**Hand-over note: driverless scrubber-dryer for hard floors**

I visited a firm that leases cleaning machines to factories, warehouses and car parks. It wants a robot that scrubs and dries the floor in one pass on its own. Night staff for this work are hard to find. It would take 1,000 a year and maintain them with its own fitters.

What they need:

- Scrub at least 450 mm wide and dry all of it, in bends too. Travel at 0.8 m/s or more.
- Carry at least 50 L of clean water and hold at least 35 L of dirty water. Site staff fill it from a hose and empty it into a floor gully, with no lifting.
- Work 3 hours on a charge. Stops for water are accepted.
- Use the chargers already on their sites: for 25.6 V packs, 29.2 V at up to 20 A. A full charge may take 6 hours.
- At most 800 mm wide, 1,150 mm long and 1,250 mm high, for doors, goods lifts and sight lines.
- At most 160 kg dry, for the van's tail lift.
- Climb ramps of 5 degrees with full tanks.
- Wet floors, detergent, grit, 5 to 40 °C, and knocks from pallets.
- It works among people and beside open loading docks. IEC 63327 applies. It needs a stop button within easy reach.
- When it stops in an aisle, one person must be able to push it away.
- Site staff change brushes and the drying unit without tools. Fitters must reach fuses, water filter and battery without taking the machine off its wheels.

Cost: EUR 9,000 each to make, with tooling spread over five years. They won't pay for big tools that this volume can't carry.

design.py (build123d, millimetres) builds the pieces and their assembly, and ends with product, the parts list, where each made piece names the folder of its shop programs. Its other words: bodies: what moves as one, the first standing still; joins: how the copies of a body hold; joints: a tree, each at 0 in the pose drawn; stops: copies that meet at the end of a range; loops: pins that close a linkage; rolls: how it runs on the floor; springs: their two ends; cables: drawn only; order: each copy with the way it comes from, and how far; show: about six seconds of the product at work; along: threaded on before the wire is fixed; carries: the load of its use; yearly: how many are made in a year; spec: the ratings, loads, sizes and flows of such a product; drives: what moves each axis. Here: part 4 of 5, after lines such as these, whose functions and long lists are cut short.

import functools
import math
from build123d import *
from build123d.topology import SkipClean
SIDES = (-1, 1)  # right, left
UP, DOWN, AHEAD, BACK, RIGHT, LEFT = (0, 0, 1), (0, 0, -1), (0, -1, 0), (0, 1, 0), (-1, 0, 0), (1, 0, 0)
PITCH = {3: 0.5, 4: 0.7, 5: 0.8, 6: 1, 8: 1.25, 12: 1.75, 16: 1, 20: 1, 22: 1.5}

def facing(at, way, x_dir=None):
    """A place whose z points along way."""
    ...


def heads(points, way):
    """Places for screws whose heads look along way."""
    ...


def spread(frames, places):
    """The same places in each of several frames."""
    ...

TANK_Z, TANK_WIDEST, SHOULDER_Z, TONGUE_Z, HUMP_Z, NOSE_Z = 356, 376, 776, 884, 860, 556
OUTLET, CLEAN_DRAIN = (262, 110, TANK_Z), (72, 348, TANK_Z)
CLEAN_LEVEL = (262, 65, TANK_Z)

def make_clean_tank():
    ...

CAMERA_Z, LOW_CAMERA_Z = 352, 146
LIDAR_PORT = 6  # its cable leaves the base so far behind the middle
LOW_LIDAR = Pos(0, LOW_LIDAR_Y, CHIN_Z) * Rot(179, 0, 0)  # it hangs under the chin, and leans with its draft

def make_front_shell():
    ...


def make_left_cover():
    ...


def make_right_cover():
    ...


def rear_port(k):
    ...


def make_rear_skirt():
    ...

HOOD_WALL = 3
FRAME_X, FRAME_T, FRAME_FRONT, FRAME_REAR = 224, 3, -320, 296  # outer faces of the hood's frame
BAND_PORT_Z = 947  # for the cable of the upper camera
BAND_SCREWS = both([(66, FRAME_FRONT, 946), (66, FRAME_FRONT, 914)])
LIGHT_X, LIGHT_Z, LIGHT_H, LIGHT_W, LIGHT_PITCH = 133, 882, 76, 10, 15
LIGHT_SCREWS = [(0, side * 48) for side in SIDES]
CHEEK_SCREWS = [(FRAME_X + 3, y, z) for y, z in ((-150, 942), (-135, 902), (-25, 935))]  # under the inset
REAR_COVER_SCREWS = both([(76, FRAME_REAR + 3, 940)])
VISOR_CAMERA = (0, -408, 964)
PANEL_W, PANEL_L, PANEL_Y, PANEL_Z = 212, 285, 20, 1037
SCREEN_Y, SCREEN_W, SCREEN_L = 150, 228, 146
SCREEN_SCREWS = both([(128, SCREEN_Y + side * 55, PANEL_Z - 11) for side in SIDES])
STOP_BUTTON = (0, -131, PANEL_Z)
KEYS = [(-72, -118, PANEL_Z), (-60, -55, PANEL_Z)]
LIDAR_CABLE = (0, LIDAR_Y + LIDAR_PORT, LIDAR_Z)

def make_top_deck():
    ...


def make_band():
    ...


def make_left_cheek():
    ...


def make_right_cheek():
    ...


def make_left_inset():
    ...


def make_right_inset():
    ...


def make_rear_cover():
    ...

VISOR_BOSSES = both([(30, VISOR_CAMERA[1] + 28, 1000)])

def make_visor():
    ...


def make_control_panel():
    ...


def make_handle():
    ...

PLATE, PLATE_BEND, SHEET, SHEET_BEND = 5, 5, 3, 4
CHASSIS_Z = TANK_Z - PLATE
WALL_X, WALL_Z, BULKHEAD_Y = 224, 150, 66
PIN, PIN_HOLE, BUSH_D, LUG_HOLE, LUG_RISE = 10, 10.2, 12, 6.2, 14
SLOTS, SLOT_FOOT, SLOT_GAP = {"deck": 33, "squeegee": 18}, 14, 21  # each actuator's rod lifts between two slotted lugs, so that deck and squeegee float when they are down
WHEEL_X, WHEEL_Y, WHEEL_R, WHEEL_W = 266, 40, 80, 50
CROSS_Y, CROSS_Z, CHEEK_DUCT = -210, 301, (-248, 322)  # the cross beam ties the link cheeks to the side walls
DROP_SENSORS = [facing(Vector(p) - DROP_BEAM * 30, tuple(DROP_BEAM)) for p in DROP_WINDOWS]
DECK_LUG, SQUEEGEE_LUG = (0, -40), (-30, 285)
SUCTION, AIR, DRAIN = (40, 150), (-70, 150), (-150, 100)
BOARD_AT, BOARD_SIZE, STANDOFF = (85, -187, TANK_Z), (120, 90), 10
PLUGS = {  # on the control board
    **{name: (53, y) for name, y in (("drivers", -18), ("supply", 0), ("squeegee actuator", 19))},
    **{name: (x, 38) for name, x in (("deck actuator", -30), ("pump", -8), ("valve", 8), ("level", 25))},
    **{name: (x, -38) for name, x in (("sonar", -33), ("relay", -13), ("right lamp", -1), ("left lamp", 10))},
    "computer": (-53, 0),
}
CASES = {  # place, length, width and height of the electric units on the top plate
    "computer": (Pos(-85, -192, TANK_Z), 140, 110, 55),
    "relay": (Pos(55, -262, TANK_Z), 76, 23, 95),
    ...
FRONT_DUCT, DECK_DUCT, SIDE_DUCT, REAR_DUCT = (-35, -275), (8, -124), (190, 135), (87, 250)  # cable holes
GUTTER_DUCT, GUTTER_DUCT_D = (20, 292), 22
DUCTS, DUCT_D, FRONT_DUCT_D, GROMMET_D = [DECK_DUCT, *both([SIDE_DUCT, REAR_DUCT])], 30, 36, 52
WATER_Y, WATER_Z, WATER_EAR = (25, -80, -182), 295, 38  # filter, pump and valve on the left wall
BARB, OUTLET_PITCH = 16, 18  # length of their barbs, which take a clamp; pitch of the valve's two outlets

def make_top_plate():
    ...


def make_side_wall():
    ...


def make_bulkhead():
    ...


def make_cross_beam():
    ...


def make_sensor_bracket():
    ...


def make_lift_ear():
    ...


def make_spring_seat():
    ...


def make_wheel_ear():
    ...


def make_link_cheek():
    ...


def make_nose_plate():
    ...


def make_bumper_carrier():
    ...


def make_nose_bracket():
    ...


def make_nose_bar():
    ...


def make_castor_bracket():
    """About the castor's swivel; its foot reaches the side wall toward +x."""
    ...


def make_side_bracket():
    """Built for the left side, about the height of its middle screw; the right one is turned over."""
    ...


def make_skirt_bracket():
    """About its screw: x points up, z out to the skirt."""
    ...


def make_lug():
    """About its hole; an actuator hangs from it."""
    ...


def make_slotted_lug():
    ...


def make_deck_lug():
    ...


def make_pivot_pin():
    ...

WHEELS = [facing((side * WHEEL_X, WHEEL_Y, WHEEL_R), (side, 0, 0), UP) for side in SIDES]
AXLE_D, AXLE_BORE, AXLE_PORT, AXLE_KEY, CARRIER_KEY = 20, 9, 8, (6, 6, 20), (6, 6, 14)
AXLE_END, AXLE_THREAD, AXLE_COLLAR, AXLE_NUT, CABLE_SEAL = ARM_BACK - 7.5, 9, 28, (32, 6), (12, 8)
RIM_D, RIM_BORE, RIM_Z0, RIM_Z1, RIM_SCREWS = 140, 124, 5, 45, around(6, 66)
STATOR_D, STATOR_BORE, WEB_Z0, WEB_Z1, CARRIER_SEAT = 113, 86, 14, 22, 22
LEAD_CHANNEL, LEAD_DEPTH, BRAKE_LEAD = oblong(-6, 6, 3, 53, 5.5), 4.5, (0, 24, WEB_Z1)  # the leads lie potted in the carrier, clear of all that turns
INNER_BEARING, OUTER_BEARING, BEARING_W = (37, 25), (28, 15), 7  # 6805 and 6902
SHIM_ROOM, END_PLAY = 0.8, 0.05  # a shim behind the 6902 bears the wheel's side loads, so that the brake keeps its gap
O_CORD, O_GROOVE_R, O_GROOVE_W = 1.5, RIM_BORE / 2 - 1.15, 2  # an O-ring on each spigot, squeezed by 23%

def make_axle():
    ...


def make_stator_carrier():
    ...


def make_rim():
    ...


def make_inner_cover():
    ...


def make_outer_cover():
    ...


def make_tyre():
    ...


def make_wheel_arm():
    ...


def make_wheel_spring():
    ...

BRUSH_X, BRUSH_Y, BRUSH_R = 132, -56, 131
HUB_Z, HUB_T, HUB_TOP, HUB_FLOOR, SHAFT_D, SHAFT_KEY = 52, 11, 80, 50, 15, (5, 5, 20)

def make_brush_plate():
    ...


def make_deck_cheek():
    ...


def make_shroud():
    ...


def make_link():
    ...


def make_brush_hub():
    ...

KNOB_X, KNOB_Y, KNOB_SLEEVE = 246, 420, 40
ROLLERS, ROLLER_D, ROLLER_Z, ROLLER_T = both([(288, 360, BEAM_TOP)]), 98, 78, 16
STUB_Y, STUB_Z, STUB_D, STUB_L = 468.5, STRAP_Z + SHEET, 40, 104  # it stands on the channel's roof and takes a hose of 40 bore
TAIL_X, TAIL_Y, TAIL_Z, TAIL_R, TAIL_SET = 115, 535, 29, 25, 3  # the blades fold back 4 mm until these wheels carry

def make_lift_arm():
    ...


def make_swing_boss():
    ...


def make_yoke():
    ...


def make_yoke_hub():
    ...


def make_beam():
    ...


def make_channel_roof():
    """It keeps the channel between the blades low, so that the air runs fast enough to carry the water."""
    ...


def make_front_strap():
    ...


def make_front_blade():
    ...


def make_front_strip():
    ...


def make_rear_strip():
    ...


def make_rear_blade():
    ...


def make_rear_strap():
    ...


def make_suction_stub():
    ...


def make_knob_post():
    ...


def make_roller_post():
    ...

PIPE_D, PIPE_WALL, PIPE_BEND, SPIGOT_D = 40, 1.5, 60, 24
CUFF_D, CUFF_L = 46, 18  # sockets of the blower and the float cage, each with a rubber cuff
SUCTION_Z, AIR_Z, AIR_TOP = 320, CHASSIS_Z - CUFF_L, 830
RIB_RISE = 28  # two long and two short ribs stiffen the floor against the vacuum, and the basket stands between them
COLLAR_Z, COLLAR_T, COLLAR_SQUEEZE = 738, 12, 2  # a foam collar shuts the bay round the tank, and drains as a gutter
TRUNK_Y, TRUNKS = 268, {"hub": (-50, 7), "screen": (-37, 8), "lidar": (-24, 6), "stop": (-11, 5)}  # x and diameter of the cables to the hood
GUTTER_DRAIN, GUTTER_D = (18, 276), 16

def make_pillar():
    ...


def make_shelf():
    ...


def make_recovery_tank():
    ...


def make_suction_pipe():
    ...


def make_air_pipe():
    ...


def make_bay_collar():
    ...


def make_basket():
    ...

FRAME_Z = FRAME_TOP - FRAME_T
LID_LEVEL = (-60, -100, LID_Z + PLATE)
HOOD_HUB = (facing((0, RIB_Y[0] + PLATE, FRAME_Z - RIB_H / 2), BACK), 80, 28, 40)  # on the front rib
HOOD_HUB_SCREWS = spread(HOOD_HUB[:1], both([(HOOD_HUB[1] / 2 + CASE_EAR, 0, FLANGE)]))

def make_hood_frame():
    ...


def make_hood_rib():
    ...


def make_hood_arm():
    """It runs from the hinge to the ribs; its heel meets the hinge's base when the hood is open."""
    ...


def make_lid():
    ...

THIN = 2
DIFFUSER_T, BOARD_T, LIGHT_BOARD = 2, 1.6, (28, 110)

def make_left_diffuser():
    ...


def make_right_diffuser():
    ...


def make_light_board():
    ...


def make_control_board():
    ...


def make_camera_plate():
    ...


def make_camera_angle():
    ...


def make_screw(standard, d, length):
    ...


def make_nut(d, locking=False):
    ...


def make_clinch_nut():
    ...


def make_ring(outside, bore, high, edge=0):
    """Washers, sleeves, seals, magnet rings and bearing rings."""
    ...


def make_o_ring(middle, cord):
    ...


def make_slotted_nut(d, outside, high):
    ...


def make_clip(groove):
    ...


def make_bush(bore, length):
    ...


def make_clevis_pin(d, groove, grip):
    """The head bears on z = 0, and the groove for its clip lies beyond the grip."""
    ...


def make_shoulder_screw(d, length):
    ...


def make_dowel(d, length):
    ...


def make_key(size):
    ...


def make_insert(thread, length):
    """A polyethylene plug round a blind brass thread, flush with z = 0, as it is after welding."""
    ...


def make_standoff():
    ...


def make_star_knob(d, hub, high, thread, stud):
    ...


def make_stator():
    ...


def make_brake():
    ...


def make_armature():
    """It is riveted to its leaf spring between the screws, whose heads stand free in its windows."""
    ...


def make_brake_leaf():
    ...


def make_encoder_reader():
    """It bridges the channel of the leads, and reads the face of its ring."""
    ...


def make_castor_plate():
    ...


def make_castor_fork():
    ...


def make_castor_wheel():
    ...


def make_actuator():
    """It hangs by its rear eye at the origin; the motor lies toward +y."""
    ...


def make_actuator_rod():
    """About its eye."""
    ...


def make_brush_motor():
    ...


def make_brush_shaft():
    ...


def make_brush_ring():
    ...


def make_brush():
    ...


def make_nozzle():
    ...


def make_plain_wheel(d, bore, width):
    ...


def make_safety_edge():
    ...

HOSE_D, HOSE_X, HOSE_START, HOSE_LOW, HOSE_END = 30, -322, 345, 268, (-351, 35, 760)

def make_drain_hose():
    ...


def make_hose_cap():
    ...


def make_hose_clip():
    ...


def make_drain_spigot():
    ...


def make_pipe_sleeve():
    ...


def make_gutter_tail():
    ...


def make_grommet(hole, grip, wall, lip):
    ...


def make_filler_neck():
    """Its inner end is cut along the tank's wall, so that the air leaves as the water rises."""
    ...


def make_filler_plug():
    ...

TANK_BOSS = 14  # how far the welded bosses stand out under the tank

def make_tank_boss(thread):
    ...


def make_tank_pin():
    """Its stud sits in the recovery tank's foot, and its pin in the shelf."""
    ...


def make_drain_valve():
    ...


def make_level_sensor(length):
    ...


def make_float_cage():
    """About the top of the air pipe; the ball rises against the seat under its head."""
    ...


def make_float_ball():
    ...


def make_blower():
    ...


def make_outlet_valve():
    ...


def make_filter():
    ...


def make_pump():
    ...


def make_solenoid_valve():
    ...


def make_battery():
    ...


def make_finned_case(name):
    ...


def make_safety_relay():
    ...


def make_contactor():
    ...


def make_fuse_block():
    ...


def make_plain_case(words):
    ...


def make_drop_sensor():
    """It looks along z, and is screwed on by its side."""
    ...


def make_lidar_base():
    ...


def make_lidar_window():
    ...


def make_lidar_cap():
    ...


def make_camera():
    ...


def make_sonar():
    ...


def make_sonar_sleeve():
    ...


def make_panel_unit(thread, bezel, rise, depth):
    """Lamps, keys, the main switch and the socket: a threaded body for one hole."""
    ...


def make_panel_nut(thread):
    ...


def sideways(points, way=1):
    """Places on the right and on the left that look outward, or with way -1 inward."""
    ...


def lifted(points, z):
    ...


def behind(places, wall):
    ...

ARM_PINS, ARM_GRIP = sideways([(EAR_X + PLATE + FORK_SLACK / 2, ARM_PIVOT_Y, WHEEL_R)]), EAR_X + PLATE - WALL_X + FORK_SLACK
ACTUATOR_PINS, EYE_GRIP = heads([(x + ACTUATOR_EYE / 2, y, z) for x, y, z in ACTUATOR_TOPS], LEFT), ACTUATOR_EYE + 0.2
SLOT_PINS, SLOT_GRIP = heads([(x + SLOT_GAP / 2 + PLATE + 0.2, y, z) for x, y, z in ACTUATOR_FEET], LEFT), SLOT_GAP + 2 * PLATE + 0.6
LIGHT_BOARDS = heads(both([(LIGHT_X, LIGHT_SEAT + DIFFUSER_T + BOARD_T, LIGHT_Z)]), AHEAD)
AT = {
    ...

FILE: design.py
    "Band screw": heads([(x, y + FRAME_T, z) for x, y, z in BAND_SCREWS], BACK),
    "Light screw": spread(LIGHT_BOARDS, heads(lifted(LIGHT_SCREWS, 0), DOWN)),
    "Cheek screw": sideways(CHEEK_SCREWS),
    "Rear cover screw": heads(REAR_COVER_SCREWS, BACK),
    "Visor camera screw": heads([(x, y, z - THIN) for x, y, z in VISOR_BOSSES], DOWN),
    "Screen": [Pos(0, SCREEN_Y, PANEL_Z)],
    "Screen screw": heads([(x, y, z - THIN) for x, y, z in SCREEN_SCREWS], DOWN),
    "Hood hub": [HOOD_HUB[0]],
    "Hood hub screw": HOOD_HUB_SCREWS,
    "Stop button body": [Pos(STOP_BUTTON)],
    "Stop button head": [Pos(STOP_BUTTON)],
    "Cable grommet": [facing((*LIDAR_CABLE[:2], FRAME_Z), DOWN)],
    "Key": heads(KEYS, UP),
    "Key nut": behind(heads(KEYS, UP), HOOD_WALL),
}


# ---------------------------------------------------------------- words for the product's description


def every(*names):
    return [f"{name}-{k + 1}" for name in names for k in range(len(AT[name]))]


def share(k, n, *names):
    """The k-th of n equal shares of each piece's copies."""
    return [copy for name in names for copy in every(name)[k * len(AT[name]) // n : (k + 1) * len(AT[name]) // n]]


def some(name, *numbers):
    return [f"{name}-{k}" for k in numbers]


def place_of(copy):
    name, number = copy.rsplit("-", 1)
    return AT[name][int(number) - 1]


def xyz(vector):
    return [round(v, 4) for v in Vector(vector)]


def made(folder, material, finish):
    return {"folder": folder, "material": material, "finish": finish}


def unit(name, finish, grams, material=None, **more):
    return {"bought": name, "finish": finish, "grams": grams, **({"material": material} if material else {}), **more}


def tapped(d, points, z0, z1):
    return [{"male": False, "d": d, "pitch": PITCH[d], "from": [p[0], p[1], z0], "to": [p[0], p[1], z1]} for p in points]


def stud(d, z0, z1):
    return [{**tapped(d, [(0, 0)], z0, z1)[0], "male": True}]


def joined(kind, first, second):
    """Joins between two lists of copies, of which the shorter one is shared out evenly."""
    count = max(len(first), len(second))
    return [[first[k * len(first) // count], second[k * len(second) // count], kind] for k in range(count)]

def hinge(name, on, moves, at, axis, limits=None, **more):
    return {"name": name, "type": "hinge", "on": on, "moves": moves, "at": xyz(at), "axis": xyz(axis), **({"range": limits} if limits else {}), **more}


def slide(*words, **more):
    return {**hinge(*words, **more), "type": "slide"}


def floating(name, on, at):
    """An actuator's pin in its slots."""
    joint = hinge(f"{name} float", on, f"{name} pin", at, DOWN, {"slide": [0, SLOTS[name]]}, about=xyz(LEFT), holds_by="load", after={f"{name} lift": 0})
    return {**joint, "type": "turn-slide"}


def put(copies, way=None, travel=60, **more):
    return {"put": [copies] if isinstance(copies, str) else copies, **({"from": xyz(way), "travel": travel} if way else {}), **more}


def fit(copies, travel=30, axis="z_axis", sense=1):
    """Steps for screws, pins and nuts, each along its own axis; those that lie alike go in together."""
    ways = {}
    for copy in copies:
        ways.setdefault(tuple(xyz(getattr(place_of(copy), axis).direction * sense)), []).append(copy)
    return [put(alike, way, travel) for way, alike in ways.items()]


def clip_on(copies):
    return fit(copies, 16, "x_axis", -1)


def group(name, steps, way=None, travel=60, **more):
    return [{"group": name, "steps": steps}, put("@" + name, way, travel, **more)]


def pinned(*numbers):
    """The steps that put pivot pins in and clip them."""
    return [step for k in numbers for step in (put(f"Pivot pin-{k}", LEFT, 148), *clip_on(some("Pivot clip", 2 * k - 1, 2 * k)))]


def bushes(*numbers):
    return [copy for k in numbers for copy in some("Pivot bush", 2 * k - 1, 2 * k)]


def actuator_pinned(pin, clip, *way_in):
    return [put(pin, path=[[37 if pin in every("Slot pin") else 26, 0, 0], *way_in]), *clip_on(some("Actuator clip", clip))]


def wheel_steps(k):
    out, mine = Vector(SIDES[k], 0, 0), functools.partial(share, k, 2)
    bearing = lambda name: mine(f"{name} bearing inner ring", f"{name} bearing outer ring")
    motor = [
        put(mine("Axle")),
        put(mine("Carrier key"), UP, 10),
        put(mine("Stator carrier"), out),
        put(mine("Stator"), out),
        put(mine("Brake"), out),
        put(mine("Encoder reader", "Cable seal"), -out),
        *fit(mine("Brake screw", "Reader screw"), 16),
        put(mine("Bearing shim"), out),
        *group(f"inner cover {k}", [put(mine("Inner cover")), put(bearing("Inboard"), out), put(mine("Shaft seal"), -out), put(mine("Encoder ring"), out), put(mine("Cover seal")[0], out)], -out),
        *group(f"rim {k}", [put(mine("Rim")), put(mine("Magnet ring"), out), put(mine("Tyre"), out)], out),
        *group(f"outer cover {k}", [put(mine("Outer cover")), put(bearing("Outboard"), -out), put(mine("Cover seal")[1], -out), put(mine("Brake leaf", "Brake armature"), -out), *fit(mine("Armature screw"))], out),
        *fit(mine("Rim screw"), 16),
        put(mine("Axle key"), UP, 10),
        *group(f"arm {k}", [put(mine("Wheel arm")), *fit(mine("Arm bush", "Lower spring screw"))], -out),
        *fit(mine("Axle nut"), 10),
        *fit(mine("Axle set screw"), 12),
        put(mine("Wheel spring"), UP, 12),
    ]
    return [*group(f"wheel {k}", motor, DOWN, 200), *fit(mine("Arm pin"), 50), *clip_on(mine("Arm clip")), *fit(mine("Arm stop screw"), 20)]


def chassis_steps():
    hung = ("Skirt bracket", "Sensor bracket", "Side wall", "Bulkhead", "Cross beam", "Link cheek", "Nose plate", "Bumper carrier", "Castor bracket")
    return [
        put("Top plate-1"),
        *(put(every(name), DOWN, 300) for name in hung),
        put(every("Lug"), DOWN),
        put(every("Lift ear"), DOWN, 100),
        put(every("Nose bracket", "Nose bar"), AHEAD, 100),
        *(put(share(k, 2, "Spring seat", "Side bracket"), (side, 0, 0), 100) for k, side in enumerate(SIDES)),
        put(every("Wheel ear"), DOWN),
        *fit(every("Upper spring screw"), 20),
        *fit(every("Spring nut"), 14),
        *fit(every("Duct grommet", "Front grommet", "Gutter grommet", "Grommet"), 15),
    ]


def bay_steps():
    recovery = [
        put("Shelf-1"),
        put(every("Pillar"), DOWN),
        *fit(every("Shelf screw")),
        *group("recovery tank", [put("Recovery tank-1"), *fit(some("Tank insert", 10, 11, 12, 13)), *fit(every("Tank pin")), put("Drain spigot-1", DOWN), put(every("Pipe sleeve"), DOWN, 260)], UP),
        put(some("Pipe cuff", 3, 4), UP, 100),
        put(every("Suction pipe", "Air pipe"), UP, 560),
        put("Pipe cuff-2", UP),
        put(every("Float cage", "Float ball"), UP, 140),
    ]
    tank = [put("Clean tank-1"), *fit([*every("Foot insert"), *some("Tank insert", *range(1, 10))]), put(every("Tank boss", "Drain boss"), DOWN), *fit(["Filler neck-1"], 110), put(every("Keeper"), UP), *fit(every("Keeper screw")), *fit(every("Hose clip")), *fit(every("Clip screw"), 40)]
    return [
        *fit(every("Standoff")),
        put(every("Control board", "Battery", "Computer", "Wheel driver", "Brush driver", "Safety relay", "Contactor", "Fuse block", "Sonar driver"), UP, 200),
        put(["Fuse box-1", "Release battery-1"], DOWN),
        *fit(every("Fuse box washer")),
        *fit([*every("Board screw"), *some("Case screw", *range(1, 15), *range(17, 23))]),
        put(some("Case screw", 15, 16), path=[[0, 0, -120], [0, 400, 0]]),  # the release battery's, in over the castor bracket's foot
        *group("recovery", recovery, UP, 230),
        *fit(every("Pillar screw")),
        *(step for k in (0, 1) for step in group(f"stay {k}", [put(share(k, 2, "Hinge stay")), *fit([f"Stay nut-{2 * k + 1}"], sense=-1)], UP)),
        *fit(some("Stay lock nut", 1, 3), 14),
        *group("clean tank", tank, UP, 540),
        *fit(every("Tank bolt")),
        put("Pipe cuff-1", DOWN, 25),
        put("Blower-1", path=[[0, 0, -35], [-AIR[0], 0, 0], [0, 0, -300]]),
        put(every("Outlet valve", "Drain valve", "Level sensor"), DOWN, 100),
        # filter, pump and valve get their hoses on the bench, and are screwed on as a string
        put(every("Water filter", "Water pump", "Solenoid valve"), LEFT, 100),
        *fit(every("Blower screw", "Water gear screw", "Filler plug")),
        *group("collar", [put("Bay collar-1"), *fit(["Gutter tail-1"], 40)], UP, 160),
        *fit(some("Stay nut", 2, 4), sense=-1),
        put("Basket-1", path=[[0, 0, RIB_RISE + 3], [0, -46, 0], [0, 0, 330]]),
    ]


def deck_steps():
    hubs = [step for k in (0, 1) for step in group(f"hub {k}", [put(share(k, 2, "Brush hub")), put(share(k, 2, "Drive pin", "Brush magnet"), DOWN)], DOWN)]
    deck = [
        put("Brush plate-1"),
        put([*every("Deck cheek"), *every("Deck lug")], UP),
        *(step for k in (1, 2) for step in (*group(f"link {k}", [put(f"Link-{k}"), *fit(bushes(k, k + 2))], AHEAD, 80), *pinned(k + 2))),
        put(["Actuator-1", "Actuator rod-1"], UP),
        *actuator_pinned("Slot pin-1", 3),
        put("Shroud-1", DOWN),
        *(put(share(k, 2, "Brush motor", "Brush shaft"), UP) for k in (0, 1)),
        *fit(every("Shroud screw", "Motor screw", "Nozzle")),
        put(every("Shaft key"), LEFT, 10),
        *hubs,
        put(every("Hub washer"), DOWN),
        *fit(every("Hub screw")),
    ]
    return [*group("brush deck", deck, path=[[0, 34, 0], [0, 0, -340]]), *pinned(1, 2), *actuator_pinned("Actuator pin-1", 1, [0, 70, 0], [0, 0, -80], [0, 120, 0], [0, 0, -250])]


def lift_steps():
    yoke = [put("Yoke-1"), put("Yoke hub-1", DOWN), *fit(every("Yoke bush"))]
    arm = [
        put("Lift arm-1"),
        put(["Swing boss-1", *every("Slotted lug")], UP),
        *fit([*bushes(5), "Swing stop screw-1"]),
        *fit(["Swing nut-1"]),
        *group("yoke", yoke, DOWN),
        *fit(["Swing bolt-1"], 90),
        put(["Actuator-2", "Actuator rod-2"], UP),
        *actuator_pinned("Slot pin-2", 4),
    ]
    return [*group("lift arm", arm, DOWN, 300), *pinned(5), *actuator_pinned("Actuator pin-2", 2, [24, 0, 0], [0, 0, -70], [0, 160, 0])]


def squeegee_steps():
    beam = [
        put("Beam-1"),
        put(every("Front strip", "Rear strip"), DOWN),
        put("Channel roof-1", DOWN),
        put(every("Suction stub", "Knob post", "Roller post"), UP, 110),
        put(every("Front blade", "Rear blade"), DOWN, 70),
        put(every("Front strap", "Rear strap"), DOWN, 70),
        *fit(every("Front blade screw", "Rear blade screw"), 12),
        *fit(every("Fender roller", "Tail wheel")),
        *fit(every("Roller knob", "Tail axle")),
        *fit(every("Tail nut"), 12),
    ]
    return [*group("squeegee", beam, DOWN, 80), *fit(every("Knob sleeve")), *fit(every("Star knob"), 65)]


def camera_steps(k, mount, *path):
    return group(f"camera {k}", [put(mount), put(f"Camera-{k + 1}", AHEAD), *fit(share(k, 3, "Camera screw"))], path=[list(move) for move in path])


def lidar(k):
    return some("Lidar base", k) + some("Lidar window", k) + some("Lidar cap", k)


def skirt_steps():
    front = [
        put("Front shell-1"),
        put(lidar(1), AHEAD, 120),
        *fit(every("Low lidar screw"), 12),
        *camera_steps(0, "Camera plate-1", (0, 40, 0)),
        *fit([*every("Low camera screw", "Lamp"), *some("Sonar", 1, 3), *some("Sonar sleeve", 1, 3)]),
        *fit([*some("Sonar", 2, 4), *some("Sonar sleeve", 2, 4)]),
        *fit(some("Panel nut", 1, 2)),
    ]
    rear = [put("Rear skirt-1"), *fit(every("Main switch", "Charging socket", "Brake release"), 50), *fit(some("Panel nut", 3, 4, 5), 50)]
    return [
        put("Hose clamp-1", DOWN, 30),
        put("Drain hose-1", in_place="threaded"),
        *fit(["Hose cap-1"]),
        *camera_steps(1, "Camera plate-2", (0, -40, 0)),
        *fit(every("Nose camera screw")),
        put("Safety edge-1", AHEAD),
        *group("front shell", front, AHEAD, 450),
        *fit([*every("Nose screw", "Slot screw"), *some("Side screw", 1, 2)], 60),
        *group("rear skirt", rear, BACK, 250),
        put("Right cover-1", RIGHT, 100),
        put("Left cover-1", LEFT, 100),
        *fit([*every("Cover screw", "Skirt screw"), *some("Side screw", 3, 4)]),
    ]


def hood_steps():
    panel = [put("Control panel-1"), put("Screen-1", DOWN), *fit(every("Screen screw", "Key")), put(every("Stop button body", "Stop button head"), UP), *fit([*every("Key nut"), "Panel nut-6"], 50)]
    visor = [put("Visor-1"), *camera_steps(2, "Camera angle-1", (0, 5, 0), (0, 0, -80)), *fit(every("Visor camera screw"), 12)]
    band = [put("Band-1"), put(every("Right diffuser", "Left diffuser"), BACK), put(every("Light board"), BACK), *fit(every("Light screw"))]
    lid = [put("Lid-1"), put("Lid seal-1", DOWN), *fit(every("Lid stop screw")), *fit(every("Lid stop nut")), put("Level probe-1", UP, 110), *fit(["Probe nut-1"], 100)]
    handle = [put("Handle-1"), *fit(every("Handle sleeve"), 45, sense=-1)]
    hood = [
        put("Hood frame-1"),
        put(every("Hood rib"), DOWN, 230),
        put(every("Hood arm"), DOWN, 230),
        *fit(every("Clinch nut"), 10),
        put("Hood hub-1", DOWN),
        *fit(every("Hood hub screw"), 16),
        *fit(bushes(6)),
        put("Rear cover-1", BACK, 300),
        *fit(every("Rear cover screw"), 55),
        *group("handle", handle, UP, 150),
        *fit(every("Handle bolt"), 55),
        *fit(every("Latch spring screw"), 12),
        *fit(every("Handle nut", "Latch spring nut"), 12),
        *(put(share(k, 2, "Latch base", "Latch spring"), (side, 0, 0)) for k, side in enumerate(SIDES)),
        *fit(every("Latch base screw"), 65),
        *fit(every("Latch base nut"), 12),
        *group("gas spring", [put(every("Gas spring tube", "Gas spring rod")), *fit(["Strut head bolt-1"], 40), *fit(["Strut head nut-1"], sense=-1)], path=[[20, 0, 0], [0, 0, -200]]),
        *fit(["Strut lock nut-1"], 14),
        *(step for k in range(4) for step in group(f"lid rod {k}", [put(f"Lid rod-{k + 1}"), put(f"Lid nut-{k + 5}", UP), put(f"Lid nut-{k + 9}", DOWN)], DOWN)),
        *fit(share(0, 4, "Lid nut")),
        put("Top deck-1", UP, 100),
        *fit(["Cable grommet-1"]),
        *group("control panel", panel, UP),
        *group("visor", visor, UP, 120),
        put(lidar(2), UP),
        *fit(every("Panel screw", "Top lidar screw")),
        *group("band", band, DOWN, 200),
        *fit(every("Band screw"), 55),
        *group("lid", lid, DOWN),
        *fit(every("Lid washer")),
        *fit(share(3, 4, "Lid nut")),
    ]
    return [
        *group("hinge", [put("Hinge base-1"), put(every("Hinge ear"), UP), put("Strut nut-1", AHEAD)], UP),
        *fit(every("Hinge screw"), 16),
        *fit(some("Stay lock nut", 2, 4), 12),
        *group("hood", hood, UP, 200),
        *pinned(6),
        # the gas spring's foot is bolted on last, with the hood open on its heels and the spring strapped 3 short of its free length
        put("Strut bolt-1", path=[[24, 0, 0], [0, 0, 24], [0, 130, 0]]),
        *(put(f"Latch paddle-{k + 1}", (side, 0, 0)) for k, side in enumerate(SIDES)),
        *fit(every("Latch pin"), 120),
        *clip_on(every("Latch clip")),
        put("Right cheek-1", RIGHT, 100),
        put("Left cheek-1", LEFT, 100),
        *fit(every("Cheek screw"), 70),
        put("Right inset-1", RIGHT),
        put("Left inset-1", LEFT),
    ]


# ---------------------------------------------------------------- cables and hoses


def cable(d, *stops, finish="black rubber"):
    """A run through points on the frame; the name of a body puts the points after it on that body."""
    body, way = "frame", []
    for stop in stops:
        body, way = (stop, way) if isinstance(stop, str) else (body, [*way, (body, Vector(stop))])
    heading = lambda k: sum(((q[1] - p[1]).normalized() for p, q in zip(way[max(k - 1, 0) : k + 1], way[max(k, 1) : k + 2])), Vector()).normalized()
    return {"d": d, "finish": finish, "through": [[body, xyz(p), xyz(heading(k))] for k, (body, p) in enumerate(way)]}


def duct(at, dx=0, dy=0, rise=22):
    """Straight down through a hole in the top plate."""
    return [(at[0] + dx, at[1] + dy, TANK_Z + rise), (at[0] + dx, at[1] + dy, CHASSIS_Z - 12)]


def plug(name, rise=22):
    """Straight up from a plug of the control board."""
    return [Vector(BOARD_AT) + Vector(*PLUGS[name], STANDOFF + BOARD_T + z) for z in (0, rise)]


def flipped(points):
    return [(-x, y, z) for x, y, z in points]


def past_battery(side, z):
    """From the front of the bay to its back."""
    return [(side * 178, -172, z), (side * 205, -118, z), (side * 206, -60, z), (side * 206, 40, z), (side * 205, 95, z), (side * 188, 160, z)]


def to_hood(name, z):
    """Up behind the recovery tank and through the collar. Between its ties at the hinge's base and under the hood it lies in a free loop of 270, of which the open hood takes 245."""
    x = TRUNKS[name][0]
    loop = [(x + 10, 292, 886), (x + 40, 326, 896), "hood", (x + 58, 338, 926), (x + 42, 318, 962), (x + 12, 270, 980)]
    return [*past_battery(-1, z), (x - 75, 238, z + 12), (x - 10, TRUNK_Y - 2, z + 70), (x, TRUNK_Y, 620), (x, TRUNK_Y, 800), (x, TRUNK_Y, 862), *loop, (x, 225, 985)]


def from_hub(x, y=0):
    """Straight down from the hood's hub."""
    under = HOOD_HUB[0].position.Z - HOOD_HUB[2] / 2
    return ["hood", (x, y, under), (x, y - 2, under - 14)]


def through_cheek(side, dy, dz):
    """From under the front duct out through a link cheek."""
    y, z = CHEEK_DUCT[0] + dy, CHEEK_DUCT[1] + dz
    return [(side * 56, y, z), (side * 84, y, z)]


def in_hub(k, d, *points):
    """A core inside a hub motor."""
    return cable(d, f"{('right', 'left')[k]} arm", *((WHEELS[k] * Pos(*p)).position for p in points), finish=RED)


SCREEN_BOX, WATER_X = SCREEN_SCREWS[0][2] - 14, OUTLET[0]
INTO_AXLE = [(200, 108, 210), (200, 90, 140), (196, 68, 98), (202, 45, 83), (WHEEL_X + AXLE_END - 4, WHEEL_Y, WHEEL_R)]
LEAD_Z, FUSE_BOX_Y = WEB_Z0 + LEAD_DEPTH / 2, CASES["fuse box"][0].position.Y - CASES["fuse box"][2] / 2
TO_BRUSH = [(200, 110, 322), (198, 55, 322), (215, 15, 290)]
RED, CLEAR_HOSE = "red rubber", "grey plastic"

CABLES = [
    # battery, fuses, contactor and drivers
    cable(9, (-45, 77, 486), (-45, 88, 486), (-49, 113, 452), (-52, 101, 410), (-52, 100, 386), finish=RED),
    cable(9, (45, 77, 486), (45, 88, 486), (32, 112, 452), (14, 101, 410), (12, 100, 386)),
    cable(8, (-26, 100, 386), (-26, 101, 415), (-26, 150, 462), (-55, 200, 478), (-107, 207, 455), (-109, 207, 421), finish=RED),
    cable(8, (-131, 207, 421), (-131, 208, 445), (-95, 238, 470), (-35, 240, 430), (-30, 240, 391), finish=RED),
    cable(8, (-1, 100, 386), (-1, 101, 412), (-4, 165, 440), (0, 228, 418), (0, 230, 391)),
    cable(11, (30, 240, 391), (31, 240, 418), (78, 208, 456), (119, 178, 418), (120, 177, 391)),
    cable(6, (-131, 207, 421), (-131, 205, 448), (-112, 140, 452), (-60, 106, 432), (-39, 101, 408), (-39, 100, 386), finish=RED),
    cable(7, (-14, 65, 495), (-14, 85, 495), (-15, 160, 495), (-60, 240, 455), *duct((-REAR_DUCT[0], REAR_DUCT[1]), 2, 5, 36), (-100, 272, 290), (-128, 290, 252), (rear_port(0) * Pos(0, 0, -62)).position, (rear_port(0) * Pos(0, 0, -45)).position),
    # fuse box, with charging socket and brake release
    cable(11, (20, 118, 366), (14, 135, 372), (6, 180, 400), (55, 225, 415), *duct(REAR_DUCT, -1, 6, 26), (72, 282, 312), (30, 308, 320), (0, FUSE_BOX_Y, 330)),
    cable(8, (10, 356, 330), (30, 345, 325), (75, 316, 300), (122, 305, 258), (rear_port(1) * Pos(0, 0, -50)).position, (rear_port(1) * Pos(0, 0, -28)).position),
    cable(7, (10, 340, 338), (35, 325, 336), (103, 291, 315), (143, 271, 254), (rear_port(2) * Pos(0, 0, -68)).position, (rear_port(2) * Pos(0, 0, -45)).position),
    cable(4, (rear_port(2) * Pos(6, 0, -45)).position, (rear_port(2) * Pos(6, 0, -60)).position, (135, 292, 290), (98, 292, 312), (94, 262, 326), *duct(REAR_DUCT, 7, -4, 30)[::-1], (125, 215, 408), (142, 186, 408), (143, 184, 391)),
    cable(5, (rear_port(2) * Pos(0, 7, -45)).position, (rear_port(2) * Pos(0, 9, -62)).position, (157, 262, 237), (152, 240, 254), (152, 232, 273)),
    # live rail, control board with CAN, and stop circuit
    cable(6, (-65, 100, 371), (-80, 101, 376), (-125, 122, 400), (-175, 124, 402), *past_battery(-1, 400)[-2::-1], (-168, -192, 394), (-155, -192, 392)),
    cable(4, (-15, -232, 390), (-3, -232, 390), (20, -234, 400), (30, -242, 410), (30, -250.5, 410)),
    cable(4, (70, -262, 451), (70, -260, 478), (125, -215, 488), *past_battery(1, 480)[:-1], (172, 122, 465), (136, 139, 420), (135, 140, 391)),
    cable(8, (25, 100, 366), (45, 98, 368), (95, 100, 420), (160, 118, 440), *past_battery(1, 440)[-2::-1], *plug("supply", 42)[::-1]),
    cable(5, (120, 125, 391), (120, 125, 410), (150, 122, 420), *past_battery(1, 420)[-2::-1], *plug("drivers", 28)[::-1]),
    cable(6, *plug("computer", 17), (10, -187, 402), (-3, -187, 398), (-15, -187, 398)),
    cable(5, *plug("relay", 72), (78, -243, 470), (86, -261, 452), (86, -262, 431)),
    cable(5, (24, -262, 431), (24, -261, 450), (-20, -245, 470), (-120, -215, 440), *past_battery(-1, 420), (-168, 198, 392), (-153, 207, 390), (-141, 207, 390)),
    cable(4, (55, -273.5, 420), (55, -288, 420), (20, -296, 400), *duct(FRONT_DUCT, 11, -4), *through_cheek(-1, 0, -8), (-104, -252, 270), (-110, -262, 130), (-125, -262, 96), (-200, -275, 82), (-246, -275, 80), (-262, -282, 80)),
    *(cable(4, (x, -273.5, 405), (x, -286, 405), (5, -290, 392), *duct(FRONT_DUCT, dx, dy), *through_cheek(side, -7, 2), (side * 125, -268, 332), (place * Pos(0, 0, -34)).position, (place * Pos(0, 0, -20)).position) for side, place, x, dx, dy in zip(SIDES, DROP_SENSORS, (35, 45), (-2, 4), (3, -3))),
    # motors
    cable(8, (160, 128, 380), (172, 128, 380), *duct(SIDE_DUCT, 0, -6, 8), *INTO_AXLE, "left arm", (WHEEL_X + 4, WHEEL_Y, WHEEL_R)),
    cable(8, (100, 110, 391), (100, 110, 470), (55, 112, 510), (-110, 118, 510), (-182, 128, 470), *duct((-SIDE_DUCT[0], SIDE_DUCT[1]), 0, -6, 40), *flipped(INTO_AXLE), "right arm", (-WHEEL_X - 4, WHEEL_Y, WHEEL_R)),
    *(in_hub(k, 2.4, (x, -1, 4), (x, 2, 12), (x, 10, LEAD_Z), (1.6 * x, 20, LEAD_Z), (1.6 * x, 42, LEAD_Z), (1.6 * x, 48, WEB_Z0 - 1)) for k in (0, 1) for x in (-2.5, 0, 2.5)),
    *(in_hub(k, 1.5, (x, y, 4), (x, y + 2, z - 3), (x, 10, z), *end) for k in (0, 1) for x, y, z, end in ((1.3, -3, LEAD_Z + 1.4, [(1.3, 20, LEAD_Z + 1.4), BRAKE_LEAD]), (-1.3, 2, LEAD_Z - 1.4, [(-2, 22, LEAD_Z - 1.4), (-2, 28, WEB_Z0)]))),
    cable(7, (50, 222, 380), (64, 222, 380), (130, 226, 398), (180, 175, 410), *duct(SIDE_DUCT, 4, 6), *TO_BRUSH, "brush deck", (200, -30, 240), (186, -50, 232), (BRUSH_X + 38, BRUSH_Y, 232)),
    cable(7, (-50, 250, 382), (-64, 250, 382), (-125, 245, 398), (-180, 180, 404), *duct((-SIDE_DUCT[0], SIDE_DUCT[1]), -4, 6), *flipped(TO_BRUSH), "brush deck", (-200, -30, 240), (-186, -50, 232), (-BRUSH_X - 38, BRUSH_Y, 232)),
    cable(7, (-50, 222, 380), (-62, 222, 380), *duct((-REAR_DUCT[0], REAR_DUCT[1]), 2, -6, 8), (-84, 240, 285), (-72, 213, 260), (-70, AIR[1] + 45, 260)),
    cable(5, *plug("deck actuator", 17), (25, -128, 396), *duct(DECK_DUCT, -8), (0, -112, 318), "deck actuator", (0, -80, 310), (0, DECK_LUG[1] - 22, 310)),
    cable(5, *plug("squeegee actuator", 52), *past_battery(1, 460), (125, 235, 430), *duct(REAR_DUCT, -4, -6), (60, 256, 312), "squeegee actuator", (10, 262, 308), (SQUEEGEE_LUG[0] + 22, 262, 308)),
    # pump, valve and the clean tank's level sensor
    cable(4, *plug("pump"), (42, -126, 402), *duct(DECK_DUCT, 1), (60, -135, 326), (200, -148, 324), (245, -146, 326), (258, -112, 336), (258, -100, 321)),
    cable(4, *plug("valve", 28), (50, -122, 410), *duct(DECK_DUCT, 9), (65, -143, 320), (200, -157, 319), (236, -157, 319), (253, -159, 319), (256, -170, 319)),
    cable(4, *plug("level"), (135, -128, 398), (162, -118, 398), (190, -115, 400), (205, -95, 400), (206, 0, 400), (205, 95, 400), *duct(SIDE_DUCT, 9, -4), (212, 98, 292), (232, 82, 290), (243, 70, 306), (260, 65, 312), (*CLEAN_LEVEL[:2], TANK_Z - TANK_BOSS - 16)),
    # sensors and lamps in the skirt
    cable(6, (-60, -247, 385), (-60, -262, 385), *duct(FRONT_DUCT, -10, 4, 8), (-35, -300, 315), (-10, -345, 285), (0, -382, 262), (LOW_LIDAR * Pos(0, LIDAR_PORT, 0)).position),
    cable(4, (-40, -247, 400), (-40, -262, 400), (-25, -320, 425), (-8, -362, 398), (0, -366, 378), (0, -366, CAMERA_Z + 9)),
    cable(4, (-75, -247, 395), (-75, -260, 395), *duct(FRONT_DUCT, -10, -6), (-52, -300, 310), (-40, -328, 250), (-52, -330, 180), (-45, -360, 140), (-10, -395, 132), (0, -415, 128), (0, -418, LOW_CAMERA_Z - 9)),
    cable(4, *plug("sonar"), (18, -238, 402), (-2, -262, 404), (20, -300, 402), (40, -318, 394), (40, -320, 378)),
    *(cable(4, (x, -304, 368), (x - 4, -292, 372), (-5, -284, 386), *duct(FRONT_DUCT, dx, dy), *through_cheek(side, 0, 0), (side * 112, -252, 290), (place * Pos(0, 0, -36)).position, (place * Pos(0, 0, -22)).position) for side, place, x, dx, dy in zip(SIDES, AT["Sonar"][::2], (28, 38), (0, 7), (11, 8))),
    *(cable(4, *plug(name), (PLUGS[name][0] + 65, -238, 402), (-2, -243, 402), *duct(FRONT_DUCT, dx, dy), *through_cheek(side, 7, 2), (side * 215, -224, 328), (side * 262, -205, 334), (side * 290, -175, 320), (side * 288, -160, 265), (place * Pos(0, 0, -36)).position, (place * Pos(0, 0, -22)).position) for side, place, name, dx, dy in zip(SIDES, AT["Lamp"], ("right lamp", "left lamp"), (-7, 12), (10, 2))),
    *(cable(3, (a * Pos(0, 0, -22)).position, (a * Pos(0, 0, -32)).position, (b * Pos(0, 0, -32)).position, (b * Pos(0, 0, -22)).position) for a, b in (AT["Sonar"][:2], AT["Sonar"][2:])),
    # hood: screen, stop button, lidar, and the hub with camera, light bars, keys and the recovery tank's level sensor
    cable(TRUNKS["screen"][1], (-120, -190, 411), (-120, -190, 440), *to_hood("screen", 462), (-37, 186, 988), (-37, 176, SCREEN_BOX)),
    cable(TRUNKS["stop"][1], (40, -262, 451), (40, -260, 475), (-20, -225, 500), *to_hood("stop", 478), (-10, 120, 960), (0, -90, 950), (0, -130, 970), (*STOP_BUTTON[:2], PANEL_Z - 47)),
    cable(TRUNKS["lidar"][1], (-100, -210, 411), (-100, -210, 450), *to_hood("lidar", 494), (-24, 120, 950), (-22, -200, 940), (0, -305, 960), (*LIDAR_CABLE[:2], 1000), LIDAR_CABLE),
    cable(TRUNKS["hub"][1], (-135, -175, 411), (-135, -175, 432), *to_hood("hub", 446), (-48, 120, 970), (-34, 50, 964), (-32, 14, 968), from_hub(-32, 12)[1]),
    cable(4, *from_hub(20), (24, -40, 960), (30, -180, 960), (12, -300, 950), (0, -350, BAND_PORT_Z), (0, -374, BAND_PORT_Z), (0, -393, 941), (0, -400, VISOR_CAMERA[2] - 9)),
    *(cable(4, *from_hub(side * 34, -5), (side * 46, -45, 950), (side * 90, -180, 930), (side * LIGHT_X, -280, LIGHT_Z + 2), AT["Light board"][side > 0].position) for side in SIDES),
    *(cable(3, *from_hub(x0, -8), (x0 - 15, -40, 966), (x, y + 1, 985), (x, y, z - 26)) for x0, (x, y, z) in zip((-22, -14), KEYS)),
    cable(4, *from_hub(8), (0, -30, 935), (-40, -80, 925), (LID_LEVEL[0], LID_LEVEL[1] + 1, 910), (*LID_LEVEL[:2], LID_LEVEL[2] + 16)),
    # hoses: clean water from the valve through filter, pump and solenoid valve to the nozzles; dirty water up from the squeegee
    # their ear clamps and cuffs, and the ties that hold the cables, are left out
    *(cable(13, (WATER_X, y0, WATER_Z), (WATER_X, y1, WATER_Z), finish=CLEAR_HOSE) for y0, y1 in ((OUTLET[1] - 9, WATER_Y[0] + 16), (WATER_Y[0] - 16, WATER_Y[1] + 36), (WATER_Y[1] - 36, WATER_Y[2] + 13))),
    cable(13, (WALL_X, WATER_Y[2], WATER_Z - OUTLET_PITCH / 2), (190, WATER_Y[2], WATER_Z - OUTLET_PITCH / 2), (130, -165, 273), (108, -138, 232), "brush deck", (124, -118, 175), (BRUSH_X, BRUSH_Y - 65, 135), (BRUSH_X, BRUSH_Y - 65, 115), finish=CLEAR_HOSE),
    cable(13, (WALL_X, WATER_Y[2], WATER_Z + OUTLET_PITCH / 2), (190, WATER_Y[2], WATER_Z + OUTLET_PITCH / 2), (60, -178, 306), (-80, -178, 304), (-135, -165, 235), "brush deck", (-BRUSH_X, -124, 155), (-BRUSH_X, BRUSH_Y - 65, 115), finish=CLEAR_HOSE),
    cable(46, "squeegee", (0, STUB_Y, STUB_Z + STUB_L), (0, STUB_Y, 140), "frame", (25, 400, 245), (42, 300, 228), (42, 215, 215), (*SUCTION, 305), (*SUCTION, SUCTION_Z)),
    # the drains of the clean tank and of the collar's gutter end low at the back
    cable(26, (*CLEAN_DRAIN[:2], TANK_Z - 54), (*CLEAN_DRAIN[:2], 270), (CLEAN_DRAIN[0] + 8, CLEAN_DRAIN[1], 195), finish=CLEAR_HOSE),
    cable(18, (*GUTTER_DRAIN, COLLAR_Z - 6), (*GUTTER_DRAIN, 620), (GUTTER_DUCT[0], 287, 470), *duct(GUTTER_DUCT, rise=50), (45, 290, 296), (82, 296, 255), (86, 298, 195), finish=CLEAR_HOSE),
]


if __name__ == "__main__":
    assembly = Compound(children=[
        *[place * make_top_plate() for place in AT["Top plate"]],  # Top plate
        *[place * make_side_wall() for place in AT["Side wall"]],  # Side wall
        *[place * make_bulkhead() for place in AT["Bulkhead"]],  # Bulkhead
        *[place * make_cross_beam() for place in AT["Cross beam"]],  # Cross beam
        *[place * make_lift_ear() for place in AT["Lift ear"]],  # Lift ear
        *[place * make_spring_seat() for place in AT["Spring seat"]],  # Spring seat
        *[place * make_wheel_ear() for place in AT["Wheel ear"]],  # Wheel ear
        *[place * make_link_cheek() for place in AT["Link cheek"]],  # Link cheek
        *[place * make_nose_plate() for place in AT["Nose plate"]],  # Nose plate
        *[place * make_bumper_carrier() for place in AT["Bumper carrier"]],  # Bumper carrier
        *[place * make_nose_bracket() for place in AT["Nose bracket"]],  # Nose bracket
        *[place * make_nose_bar() for place in AT["Nose bar"]],  # Nose bar
        *[place * make_sensor_bracket() for place in AT["Sensor bracket"]],  # Sensor bracket
        *[place * make_castor_bracket() for place in AT["Castor bracket"]],  # Castor bracket
        *[place * make_side_bracket() for place in AT["Side bracket"]],  # Side bracket
        *[place * make_skirt_bracket() for place in AT["Skirt bracket"]],  # Skirt bracket
        *[place * make_lug() for place in AT["Lug"]],  # Lug
        *[place * make_slotted_lug() for place in AT["Slotted lug"]],  # Slotted lug
        *[place * make_deck_lug() for place in AT["Deck lug"]],  # Deck lug
        *[place * make_safety_edge() for place in AT["Safety edge"]],  # Safety edge
        *[place * make_castor_plate() for place in AT["Castor plate"]],  # Castor plate
        *[place * make_castor_fork() for place in AT["Castor fork"]],  # Castor fork
        *[place * make_castor_wheel() for place in AT["Castor wheel"]],  # Castor wheel
        *[place * make_screw("ISO4762", 8, 20) for place in AT["Castor bolt"]],  # Castor bolt
        *[place * make_nut(8, True) for place in AT["Castor nut"]],  # Castor nut
        *[place * make_drop_sensor() for place in AT["Drop sensor"]],  # Drop sensor
        *[place * make_screw("ISO4762", 3, 16) for place in AT["Drop sensor screw"]],  # Drop sensor screw
        *[place * make_axle() for place in AT["Axle"]],  # Axle
        *[place * make_stator_carrier() for place in AT["Stator carrier"]],  # Stator carrier
        *[place * make_rim() for place in AT["Rim"]],  # Rim
        *[place * make_inner_cover() for place in AT["Inner cover"]],  # Inner cover
        *[place * make_outer_cover() for place in AT["Outer cover"]],  # Outer cover
        *[place * make_tyre() for place in AT["Tyre"]],  # Tyre
        *[place * make_wheel_arm() for place in AT["Wheel arm"]],  # Wheel arm
        *[place * make_wheel_spring() for place in AT["Wheel spring"]],  # Wheel spring
        *[place * make_stator() for place in AT["Stator"]],  # Stator
        *[place * make_ring(RIM_BORE - 0.1, STATOR_D + 1, 22) for place in AT["Magnet ring"]],  # Magnet ring
        *[place * make_brake() for place in AT["Brake"]],  # Brake
        *[place * make_armature() for place in AT["Brake armature"]],  # Brake armature
        *[place * make_brake_leaf() for place in AT["Brake leaf"]],  # Brake leaf
        *[place * make_ring(60, 50, 2.5) for place in AT["Encoder ring"]],  # Encoder ring
        *[place * make_encoder_reader() for place in AT["Encoder reader"]],  # Encoder reader
        *[place * make_ring(28.8, INNER_BEARING[1], BEARING_W) for place in AT["Inboard bearing inner ring"]],  # Inboard bearing inner ring
        *[place * make_ring(INNER_BEARING[0], 29, BEARING_W, 0.3) for place in AT["Inboard bearing outer ring"]],  # Inboard bearing outer ring
        *[place * make_ring(19.2, OUTER_BEARING[1], BEARING_W) for place in AT["Outboard bearing inner ring"]],  # Outboard bearing inner ring
        *[place * make_ring(OUTER_BEARING[0], 19.4, BEARING_W, 0.3) for place in AT["Outboard bearing outer ring"]],  # Outboard bearing outer ring
        *[place * make_ring(35.2, 24.6, 7) for place in AT["Shaft seal"]],  # Shaft seal
        *[place * make_o_ring((O_GROOVE_R + RIM_BORE / 2) / 2, O_CORD) for place in AT["Cover seal"]],  # Cover seal
        *[place * make_ring(CABLE_SEAL[0] + 1, 7.2, CABLE_SEAL[1]) for place in AT["Cable seal"]],  # Cable seal
        *[place * make_ring(19, 15.1, SHIM_ROOM - END_PLAY) for place in AT["Bearing shim"]],  # Bearing shim
        *[place * make_slotted_nut(AXLE_D, *AXLE_NUT) for place in AT["Axle nut"]],  # Axle nut
        *[place * make_key(AXLE_KEY) for place in AT["Axle key"]],  # Axle key
        *[place * make_key(CARRIER_KEY) for place in AT["Carrier key"]],  # Carrier key
        *[place * make_screw("ISO10642", 4, 12) for place in AT["Brake screw"]],  # Brake screw
        *[place * make_screw("ISO7380", 4, 6) for place in AT["Armature screw"]],  # Armature screw
        *[place * make_screw("ISO7380", 3, 8) for place in AT["Reader screw"]],  # Reader screw
        *[place * make_screw("ISO10642", 4, 12) for place in AT["Rim screw"]],  # Rim screw
        *[place * make_screw("ISO4026", 8, 8) for place in AT["Axle set screw"]],  # Axle set screw
        *[place * make_screw("ISO4762", 8, 10) for place in AT["Arm stop screw"]],  # Arm stop screw
        *[place * make_screw("ISO4762", 8, 10) for place in AT["Lower spring screw"]],  # Lower spring screw
        *[place * make_screw("ISO4762", 8, 16) for place in AT["Upper spring screw"]],  # Upper spring screw
        *[place * make_nut(8, True) for place in AT["Spring nut"]],  # Spring nut
        *[place * make_bush(PIN, 10) for place in AT["Arm bush"]],  # Arm bush
        *[place * make_clevis_pin(PIN, 8, ARM_GRIP) for place in AT["Arm pin"]],  # Arm pin
        *[place * make_clip(8) for place in AT["Arm clip"]],  # Arm clip
        *[place * make_brush_plate() for place in AT["Brush plate"]],  # Brush plate
        *[place * make_deck_cheek() for place in AT["Deck cheek"]],  # Deck cheek
        *[place * make_shroud() for place in AT["Shroud"]],  # Shroud
        *[place * make_link() for place in AT["Link"]],  # Link
        *[place * make_brush_hub() for place in AT["Brush hub"]],  # Brush hub
        *[place * make_pivot_pin() for place in AT["Pivot pin"]],  # Pivot pin
        *[place * make_bush(PIN, 7) for place in AT["Pivot bush"]],  # Pivot bush
        *[place * make_clip(8) for place in AT["Pivot clip"]],  # Pivot clip
        *[place * make_brush_motor() for place in AT["Brush motor"]],  # Brush motor
        *[place * make_brush_shaft() for place in AT["Brush shaft"]],  # Brush shaft
        *[place * make_key(SHAFT_KEY) for place in AT["Shaft key"]],  # Shaft key
        *[place * make_ring(22, 6.4, 3) for place in AT["Hub washer"]],  # Hub washer
        *[place * make_screw("ISO4762", 6, 16) for place in AT["Hub screw"]],  # Hub screw
        *[place * make_dowel(8, 20) for place in AT["Drive pin"]],  # Drive pin
        *[place * make_ring(15, 0, 5) for place in AT["Brush magnet"]],  # Brush magnet
        *[place * make_brush() for place in AT["Brush"]],  # Brush
        *[place * make_brush_ring() for place in AT["Brush ring"]],  # Brush ring
        *[place * make_screw("ISO4762", 6, 12) for place in AT["Motor screw"]],  # Motor screw
        *[place * make_screw("ISO7380", 5, 8) for place in AT["Shroud screw"]],  # Shroud screw
        *[place * make_nozzle() for place in AT["Nozzle"]],  # Nozzle
        *[place * make_actuator() for place in AT["Actuator"]],  # Actuator
        *[place * make_actuator_rod() for place in AT["Actuator rod"]],  # Actuator rod
        *[place * make_clevis_pin(6, 5, EYE_GRIP) for place in AT["Actuator pin"]],  # Actuator pin
        *[place * make_clevis_pin(6, 5, SLOT_GRIP) for place in AT["Slot pin"]],  # Slot pin
        *[place * make_clip(5) for place in AT["Actuator clip"]],  # Actuator clip
        *[place * make_lift_arm() for place in AT["Lift arm"]],  # Lift arm
        *[place * make_swing_boss() for place in AT["Swing boss"]],  # Swing boss
        *[place * make_yoke() for place in AT["Yoke"]],  # Yoke
        *[place * make_yoke_hub() for place in AT["Yoke hub"]],  # Yoke hub
        *[place * make_beam() for place in AT["Beam"]],  # Beam
        *[place * make_front_strip() for place in AT["Front strip"]],  # Front strip
        *[place * make_rear_strip() for place in AT["Rear strip"]],  # Rear strip
        *[place * make_front_strap() for place in AT["Front strap"]],  # Front strap
        *[place * make_rear_strap() for place in AT["Rear strap"]],  # Rear strap
        *[place * make_front_blade() for place in AT["Front blade"]],  # Front blade
        *[place * make_rear_blade() for place in AT["Rear blade"]],  # Rear blade
        *[place * make_channel_roof() for place in AT["Channel roof"]],  # Channel roof
        *[place * make_suction_stub() for place in AT["Suction stub"]],  # Suction stub
        *[place * make_knob_post() for place in AT["Knob post"]],  # Knob post
        *[place * make_roller_post() for place in AT["Roller post"]],  # Roller post
        *[place * make_bush(16, 12) for place in AT["Yoke bush"]],  # Yoke bush
        *[place * make_shoulder_screw(16, 60) for place in AT["Swing bolt"]],  # Swing bolt
        *[place * make_screw("ISO4762", 8, 16) for place in AT["Swing stop screw"]],  # Swing stop screw
        *[place * make_nut(8, True) for place in AT["Swing nut"]],  # Swing nut
        *[place * make_screw("ISO7380", 5, 10) for place in AT["Front blade screw"]],  # Front blade screw
        *[place * make_screw("ISO7380", 5, 10) for place in AT["Rear blade screw"]],  # Rear blade screw
        *[place * make_ring(22, 8.4, KNOB_SLEEVE) for place in AT["Knob sleeve"]],  # Knob sleeve
        *[place * make_star_knob(46, 16, 26, 8, 60) for place in AT["Star knob"]],  # Star knob
        *[place * make_plain_wheel(ROLLER_D, 10, ROLLER_T) for place in AT["Fender roller"]],  # Fender roller
        *[place * make_star_knob(25, 14, 8, 5, 10) for place in AT["Roller knob"]],  # Roller knob
        *[place * make_plain_wheel(2 * TAIL_R, 8.1, 15.5) for place in AT["Tail wheel"]],  # Tail wheel
        *[place * make_shoulder_screw(8, 16) for place in AT["Tail axle"]],  # Tail axle
        *[place * make_nut(6, True) for place in AT["Tail nut"]],  # Tail nut
        *[place * make_clean_tank() for place in AT["Clean tank"]],  # Clean tank
        *[place * make_recovery_tank() for place in AT["Recovery tank"]],  # Recovery tank
        *[place * make_shelf() for place in AT["Shelf"]],  # Shelf
        *[place * make_pillar() for place in AT["Pillar"]],  # Pillar

        *[place * make_suction_pipe() for place in AT["Suction pipe"]],  # Suction pipe
        *[place * make_air_pipe() for place in AT["Air pipe"]],  # Air pipe
        *[place * make_basket() for place in AT["Basket"]],  # Basket
        *[place * make_bay_collar() for place in AT["Bay collar"]],  # Bay collar
        *[place * make_gutter_tail() for place in AT["Gutter tail"]],  # Gutter tail
        *[place * make_insert(8, 16) for place in AT["Foot insert"]],  # Foot insert
        *[place * make_insert(6, 13) for place in AT["Tank insert"]],  # Tank insert
        *[place * make_tank_boss(16) for place in AT["Tank boss"]],  # Tank boss
        *[place * make_tank_boss(22) for place in AT["Drain boss"]],  # Drain boss
        *[place * make_screw("ISO4762", 8, 16) for place in AT["Tank bolt"]],  # Tank bolt
        *[place * make_screw("ISO4762", 6, 16) for place in AT["Pillar screw"]],  # Pillar screw
        *[place * make_screw("ISO10642", 6, 16) for place in AT["Shelf screw"]],  # Shelf screw
        *[place * make_tank_pin() for place in AT["Tank pin"]],  # Tank pin
        *[place * make_grommet(GROMMET_D + 0.8, PIPE_D - 1.6, PLATE, 4) for place in AT["Grommet"]],  # Grommet
        *[place * make_ring(CUFF_D + 0.4, PIPE_D - 0.8, CUFF_L) for place in AT["Pipe cuff"]],  # Pipe cuff
        *[place * make_drain_spigot() for place in AT["Drain spigot"]],  # Drain spigot
        *[place * make_pipe_sleeve() for place in AT["Pipe sleeve"]],  # Pipe sleeve
        *[place * make_drain_hose() for place in AT["Drain hose"]],  # Drain hose
        *[place * make_ring(HOSE_D + 1, HOSE_D - 0.6, 9) for place in AT["Hose clamp"]],  # Hose clamp
        *[place * make_hose_cap() for place in AT["Hose cap"]],  # Hose cap
        *[place * make_hose_clip() for place in AT["Hose clip"]],  # Hose clip
        *[place * make_screw("ISO7380", 6, 10) for place in AT["Clip screw"]],  # Clip screw
        *[place * make_filler_plug() for place in AT["Filler plug"]],  # Filler plug
        *[place * make_filler_neck() for place in AT["Filler neck"]],  # Filler neck
        *[place * make_level_sensor(44) for place in AT["Level sensor"]],  # Level sensor
        *[place * make_level_sensor(100) for place in AT["Level probe"]],  # Level probe
        *[place * make_panel_nut(16) for place in AT["Probe nut"]],  # Probe nut
        *[place * make_float_cage() for place in AT["Float cage"]],  # Float cage
        *[place * make_float_ball() for place in AT["Float ball"]],  # Float ball
        *[place * make_blower() for place in AT["Blower"]],  # Blower
        *[place * make_screw("ISO4762", 5, 10) for place in AT["Blower screw"]],  # Blower screw
        *[place * make_outlet_valve() for place in AT["Outlet valve"]],  # Outlet valve
        *[place * make_drain_valve() for place in AT["Drain valve"]],  # Drain valve
        *[place * make_filter() for place in AT["Water filter"]],  # Water filter
        *[place * make_pump() for place in AT["Water pump"]],  # Water pump
        *[place * make_solenoid_valve() for place in AT["Solenoid valve"]],  # Solenoid valve
        *[place * make_screw("ISO4762", 5, 10) for place in AT["Water gear screw"]],  # Water gear screw
        *[place * make_battery() for place in AT["Battery"]],  # Battery
        *[place * make_finned_case("computer") for place in AT["Computer"]],  # Computer
        *[place * make_finned_case("wheel driver") for place in AT["Wheel driver"]],  # Wheel driver
        *[place * make_finned_case("brush driver") for place in AT["Brush driver"]],  # Brush driver
        *[place * make_safety_relay() for place in AT["Safety relay"]],  # Safety relay
        *[place * make_contactor() for place in AT["Contactor"]],  # Contactor
        *[place * make_fuse_block() for place in AT["Fuse block"]],  # Fuse block
        *[place * make_plain_case(CASES["release battery"]) for place in AT["Release battery"]],  # Release battery
        *[place * make_plain_case(CASES["fuse box"]) for place in AT["Fuse box"]],  # Fuse box
        *[place * make_plain_case(CASES["sonar"]) for place in AT["Sonar driver"]],  # Sonar driver
        *[place * make_grommet(DUCT_D + 0.6, DUCT_D - 4, PLATE, 2) for place in AT["Duct grommet"]],  # Duct grommet
        *[place * make_grommet(FRONT_DUCT_D + 0.6, FRONT_DUCT_D - 4, PLATE, 2) for place in AT["Front grommet"]],  # Front grommet
        *[place * make_grommet(GUTTER_DUCT_D + 0.8, GUTTER_DUCT_D - 4, PLATE, 2) for place in AT["Gutter grommet"]],  # Gutter grommet
        *[place * make_control_board() for place in AT["Control board"]],  # Control board
        *[place * make_standoff() for place in AT["Standoff"]],  # Standoff
        *[place * make_screw("ISO7380", 3, 6) for place in AT["Board screw"]],  # Board screw
        *[place * make_screw("ISO4762", 5, 10) for place in AT["Case screw"]],  # Case screw
        *[place * make_ring(10, 5.3, 1) for place in AT["Fuse box washer"]],  # Fuse box washer
        *[place * make_front_shell() for place in AT["Front shell"]],  # Front shell
        *[place * make_right_cover() for place in AT["Right cover"]],  # Right cover
        *[place * make_left_cover() for place in AT["Left cover"]],  # Left cover
        *[place * make_rear_skirt() for place in AT["Rear skirt"]],  # Rear skirt
        *[place * make_screw("ISO4762", 5, 45) for place in AT["Nose screw"]],  # Nose screw
        *[place * make_screw("ISO4762", 5, 20) for place in AT["Slot screw"]],  # Slot screw
        *[place * make_screw("ISO10642", 5, 14) for place in AT["Side screw"]],  # Side screw
        *[place * make_screw("ISO10642", 5, 10) for place in AT["Cover screw"]],  # Cover screw
        *[place * make_screw("ISO7380", 5, 10) for place in AT["Skirt screw"]],  # Skirt screw
        *[place * make_lidar_base() for place in AT["Lidar base"]],  # Lidar base
        *[place * make_lidar_window() for place in AT["Lidar window"]],  # Lidar window
        *[place * make_lidar_cap() for place in AT["Lidar cap"]],  # Lidar cap
        *[place * make_screw("ISO4762", 4, 8) for place in AT["Low lidar screw"]],  # Low lidar screw
        *[place * make_camera() for place in AT["Camera"]],  # Camera
        *[place * make_camera_plate() for place in AT["Camera plate"]],  # Camera plate
        *[place * make_camera_angle() for place in AT["Camera angle"]],  # Camera angle
        *[place * make_screw("ISO7380", 3, 6) for place in AT["Camera screw"]],  # Camera screw
        *[place * make_screw("TAPPING", 2.9, 9.5) for place in AT["Low camera screw"]],  # Low camera screw
        *[place * make_screw("ISO7380", 3, 6) for place in AT["Nose camera screw"]],  # Nose camera screw
        *[place * make_sonar() for place in AT["Sonar"]],  # Sonar
        *[place * make_sonar_sleeve() for place in AT["Sonar sleeve"]],  # Sonar sleeve
        *[place * make_panel_unit(22, 32, 9, 22) for place in AT["Lamp"]],  # Lamp
        *[place * make_panel_unit(22, 30, 16, 45) for place in AT["Main switch"]],  # Main switch
        *[place * make_panel_unit(22, 30, 12, 28) for place in AT["Charging socket"]],  # Charging socket
        *[place * make_panel_unit(22, 30, 16, 45) for place in AT["Brake release"]],  # Brake release
        *[place * make_panel_nut(22) for place in AT["Panel nut"]],  # Panel nut
        *[place * make_hood_frame() for place in AT["Hood frame"]],  # Hood frame
        *[place * make_hood_rib() for place in AT["Hood rib"]],  # Hood rib
        *[place * make_hood_arm() for place in AT["Hood arm"]],  # Hood arm
        *[place * make_clinch_nut() for place in AT["Clinch nut"]],  # Clinch nut
        *[place * make_top_deck() for place in AT["Top deck"]],  # Top deck
        *[place * make_control_panel() for place in AT["Control panel"]],  # Control panel
        *[place * make_visor() for place in AT["Visor"]],  # Visor
        *[place * make_band() for place in AT["Band"]],  # Band
        *[place * make_rear_cover() for place in AT["Rear cover"]],  # Rear cover
        *[place * make_right_cheek() for place in AT["Right cheek"]],  # Right cheek
        *[place * make_left_cheek() for place in AT["Left cheek"]],  # Left cheek
        *[place * make_right_inset() for place in AT["Right inset"]],  # Right inset
        *[place * make_left_inset() for place in AT["Left inset"]],  # Left inset
        *[place * make_right_diffuser() for place in AT["Right diffuser"]],  # Right diffuser
        *[place * make_left_diffuser() for place in AT["Left diffuser"]],  # Left diffuser
        *[place * make_light_board() for place in AT["Light board"]],  # Light board
        *[place * make_handle() for place in AT["Handle"]],  # Handle
        *[place * make_lid() for place in AT["Lid"]],  # Lid
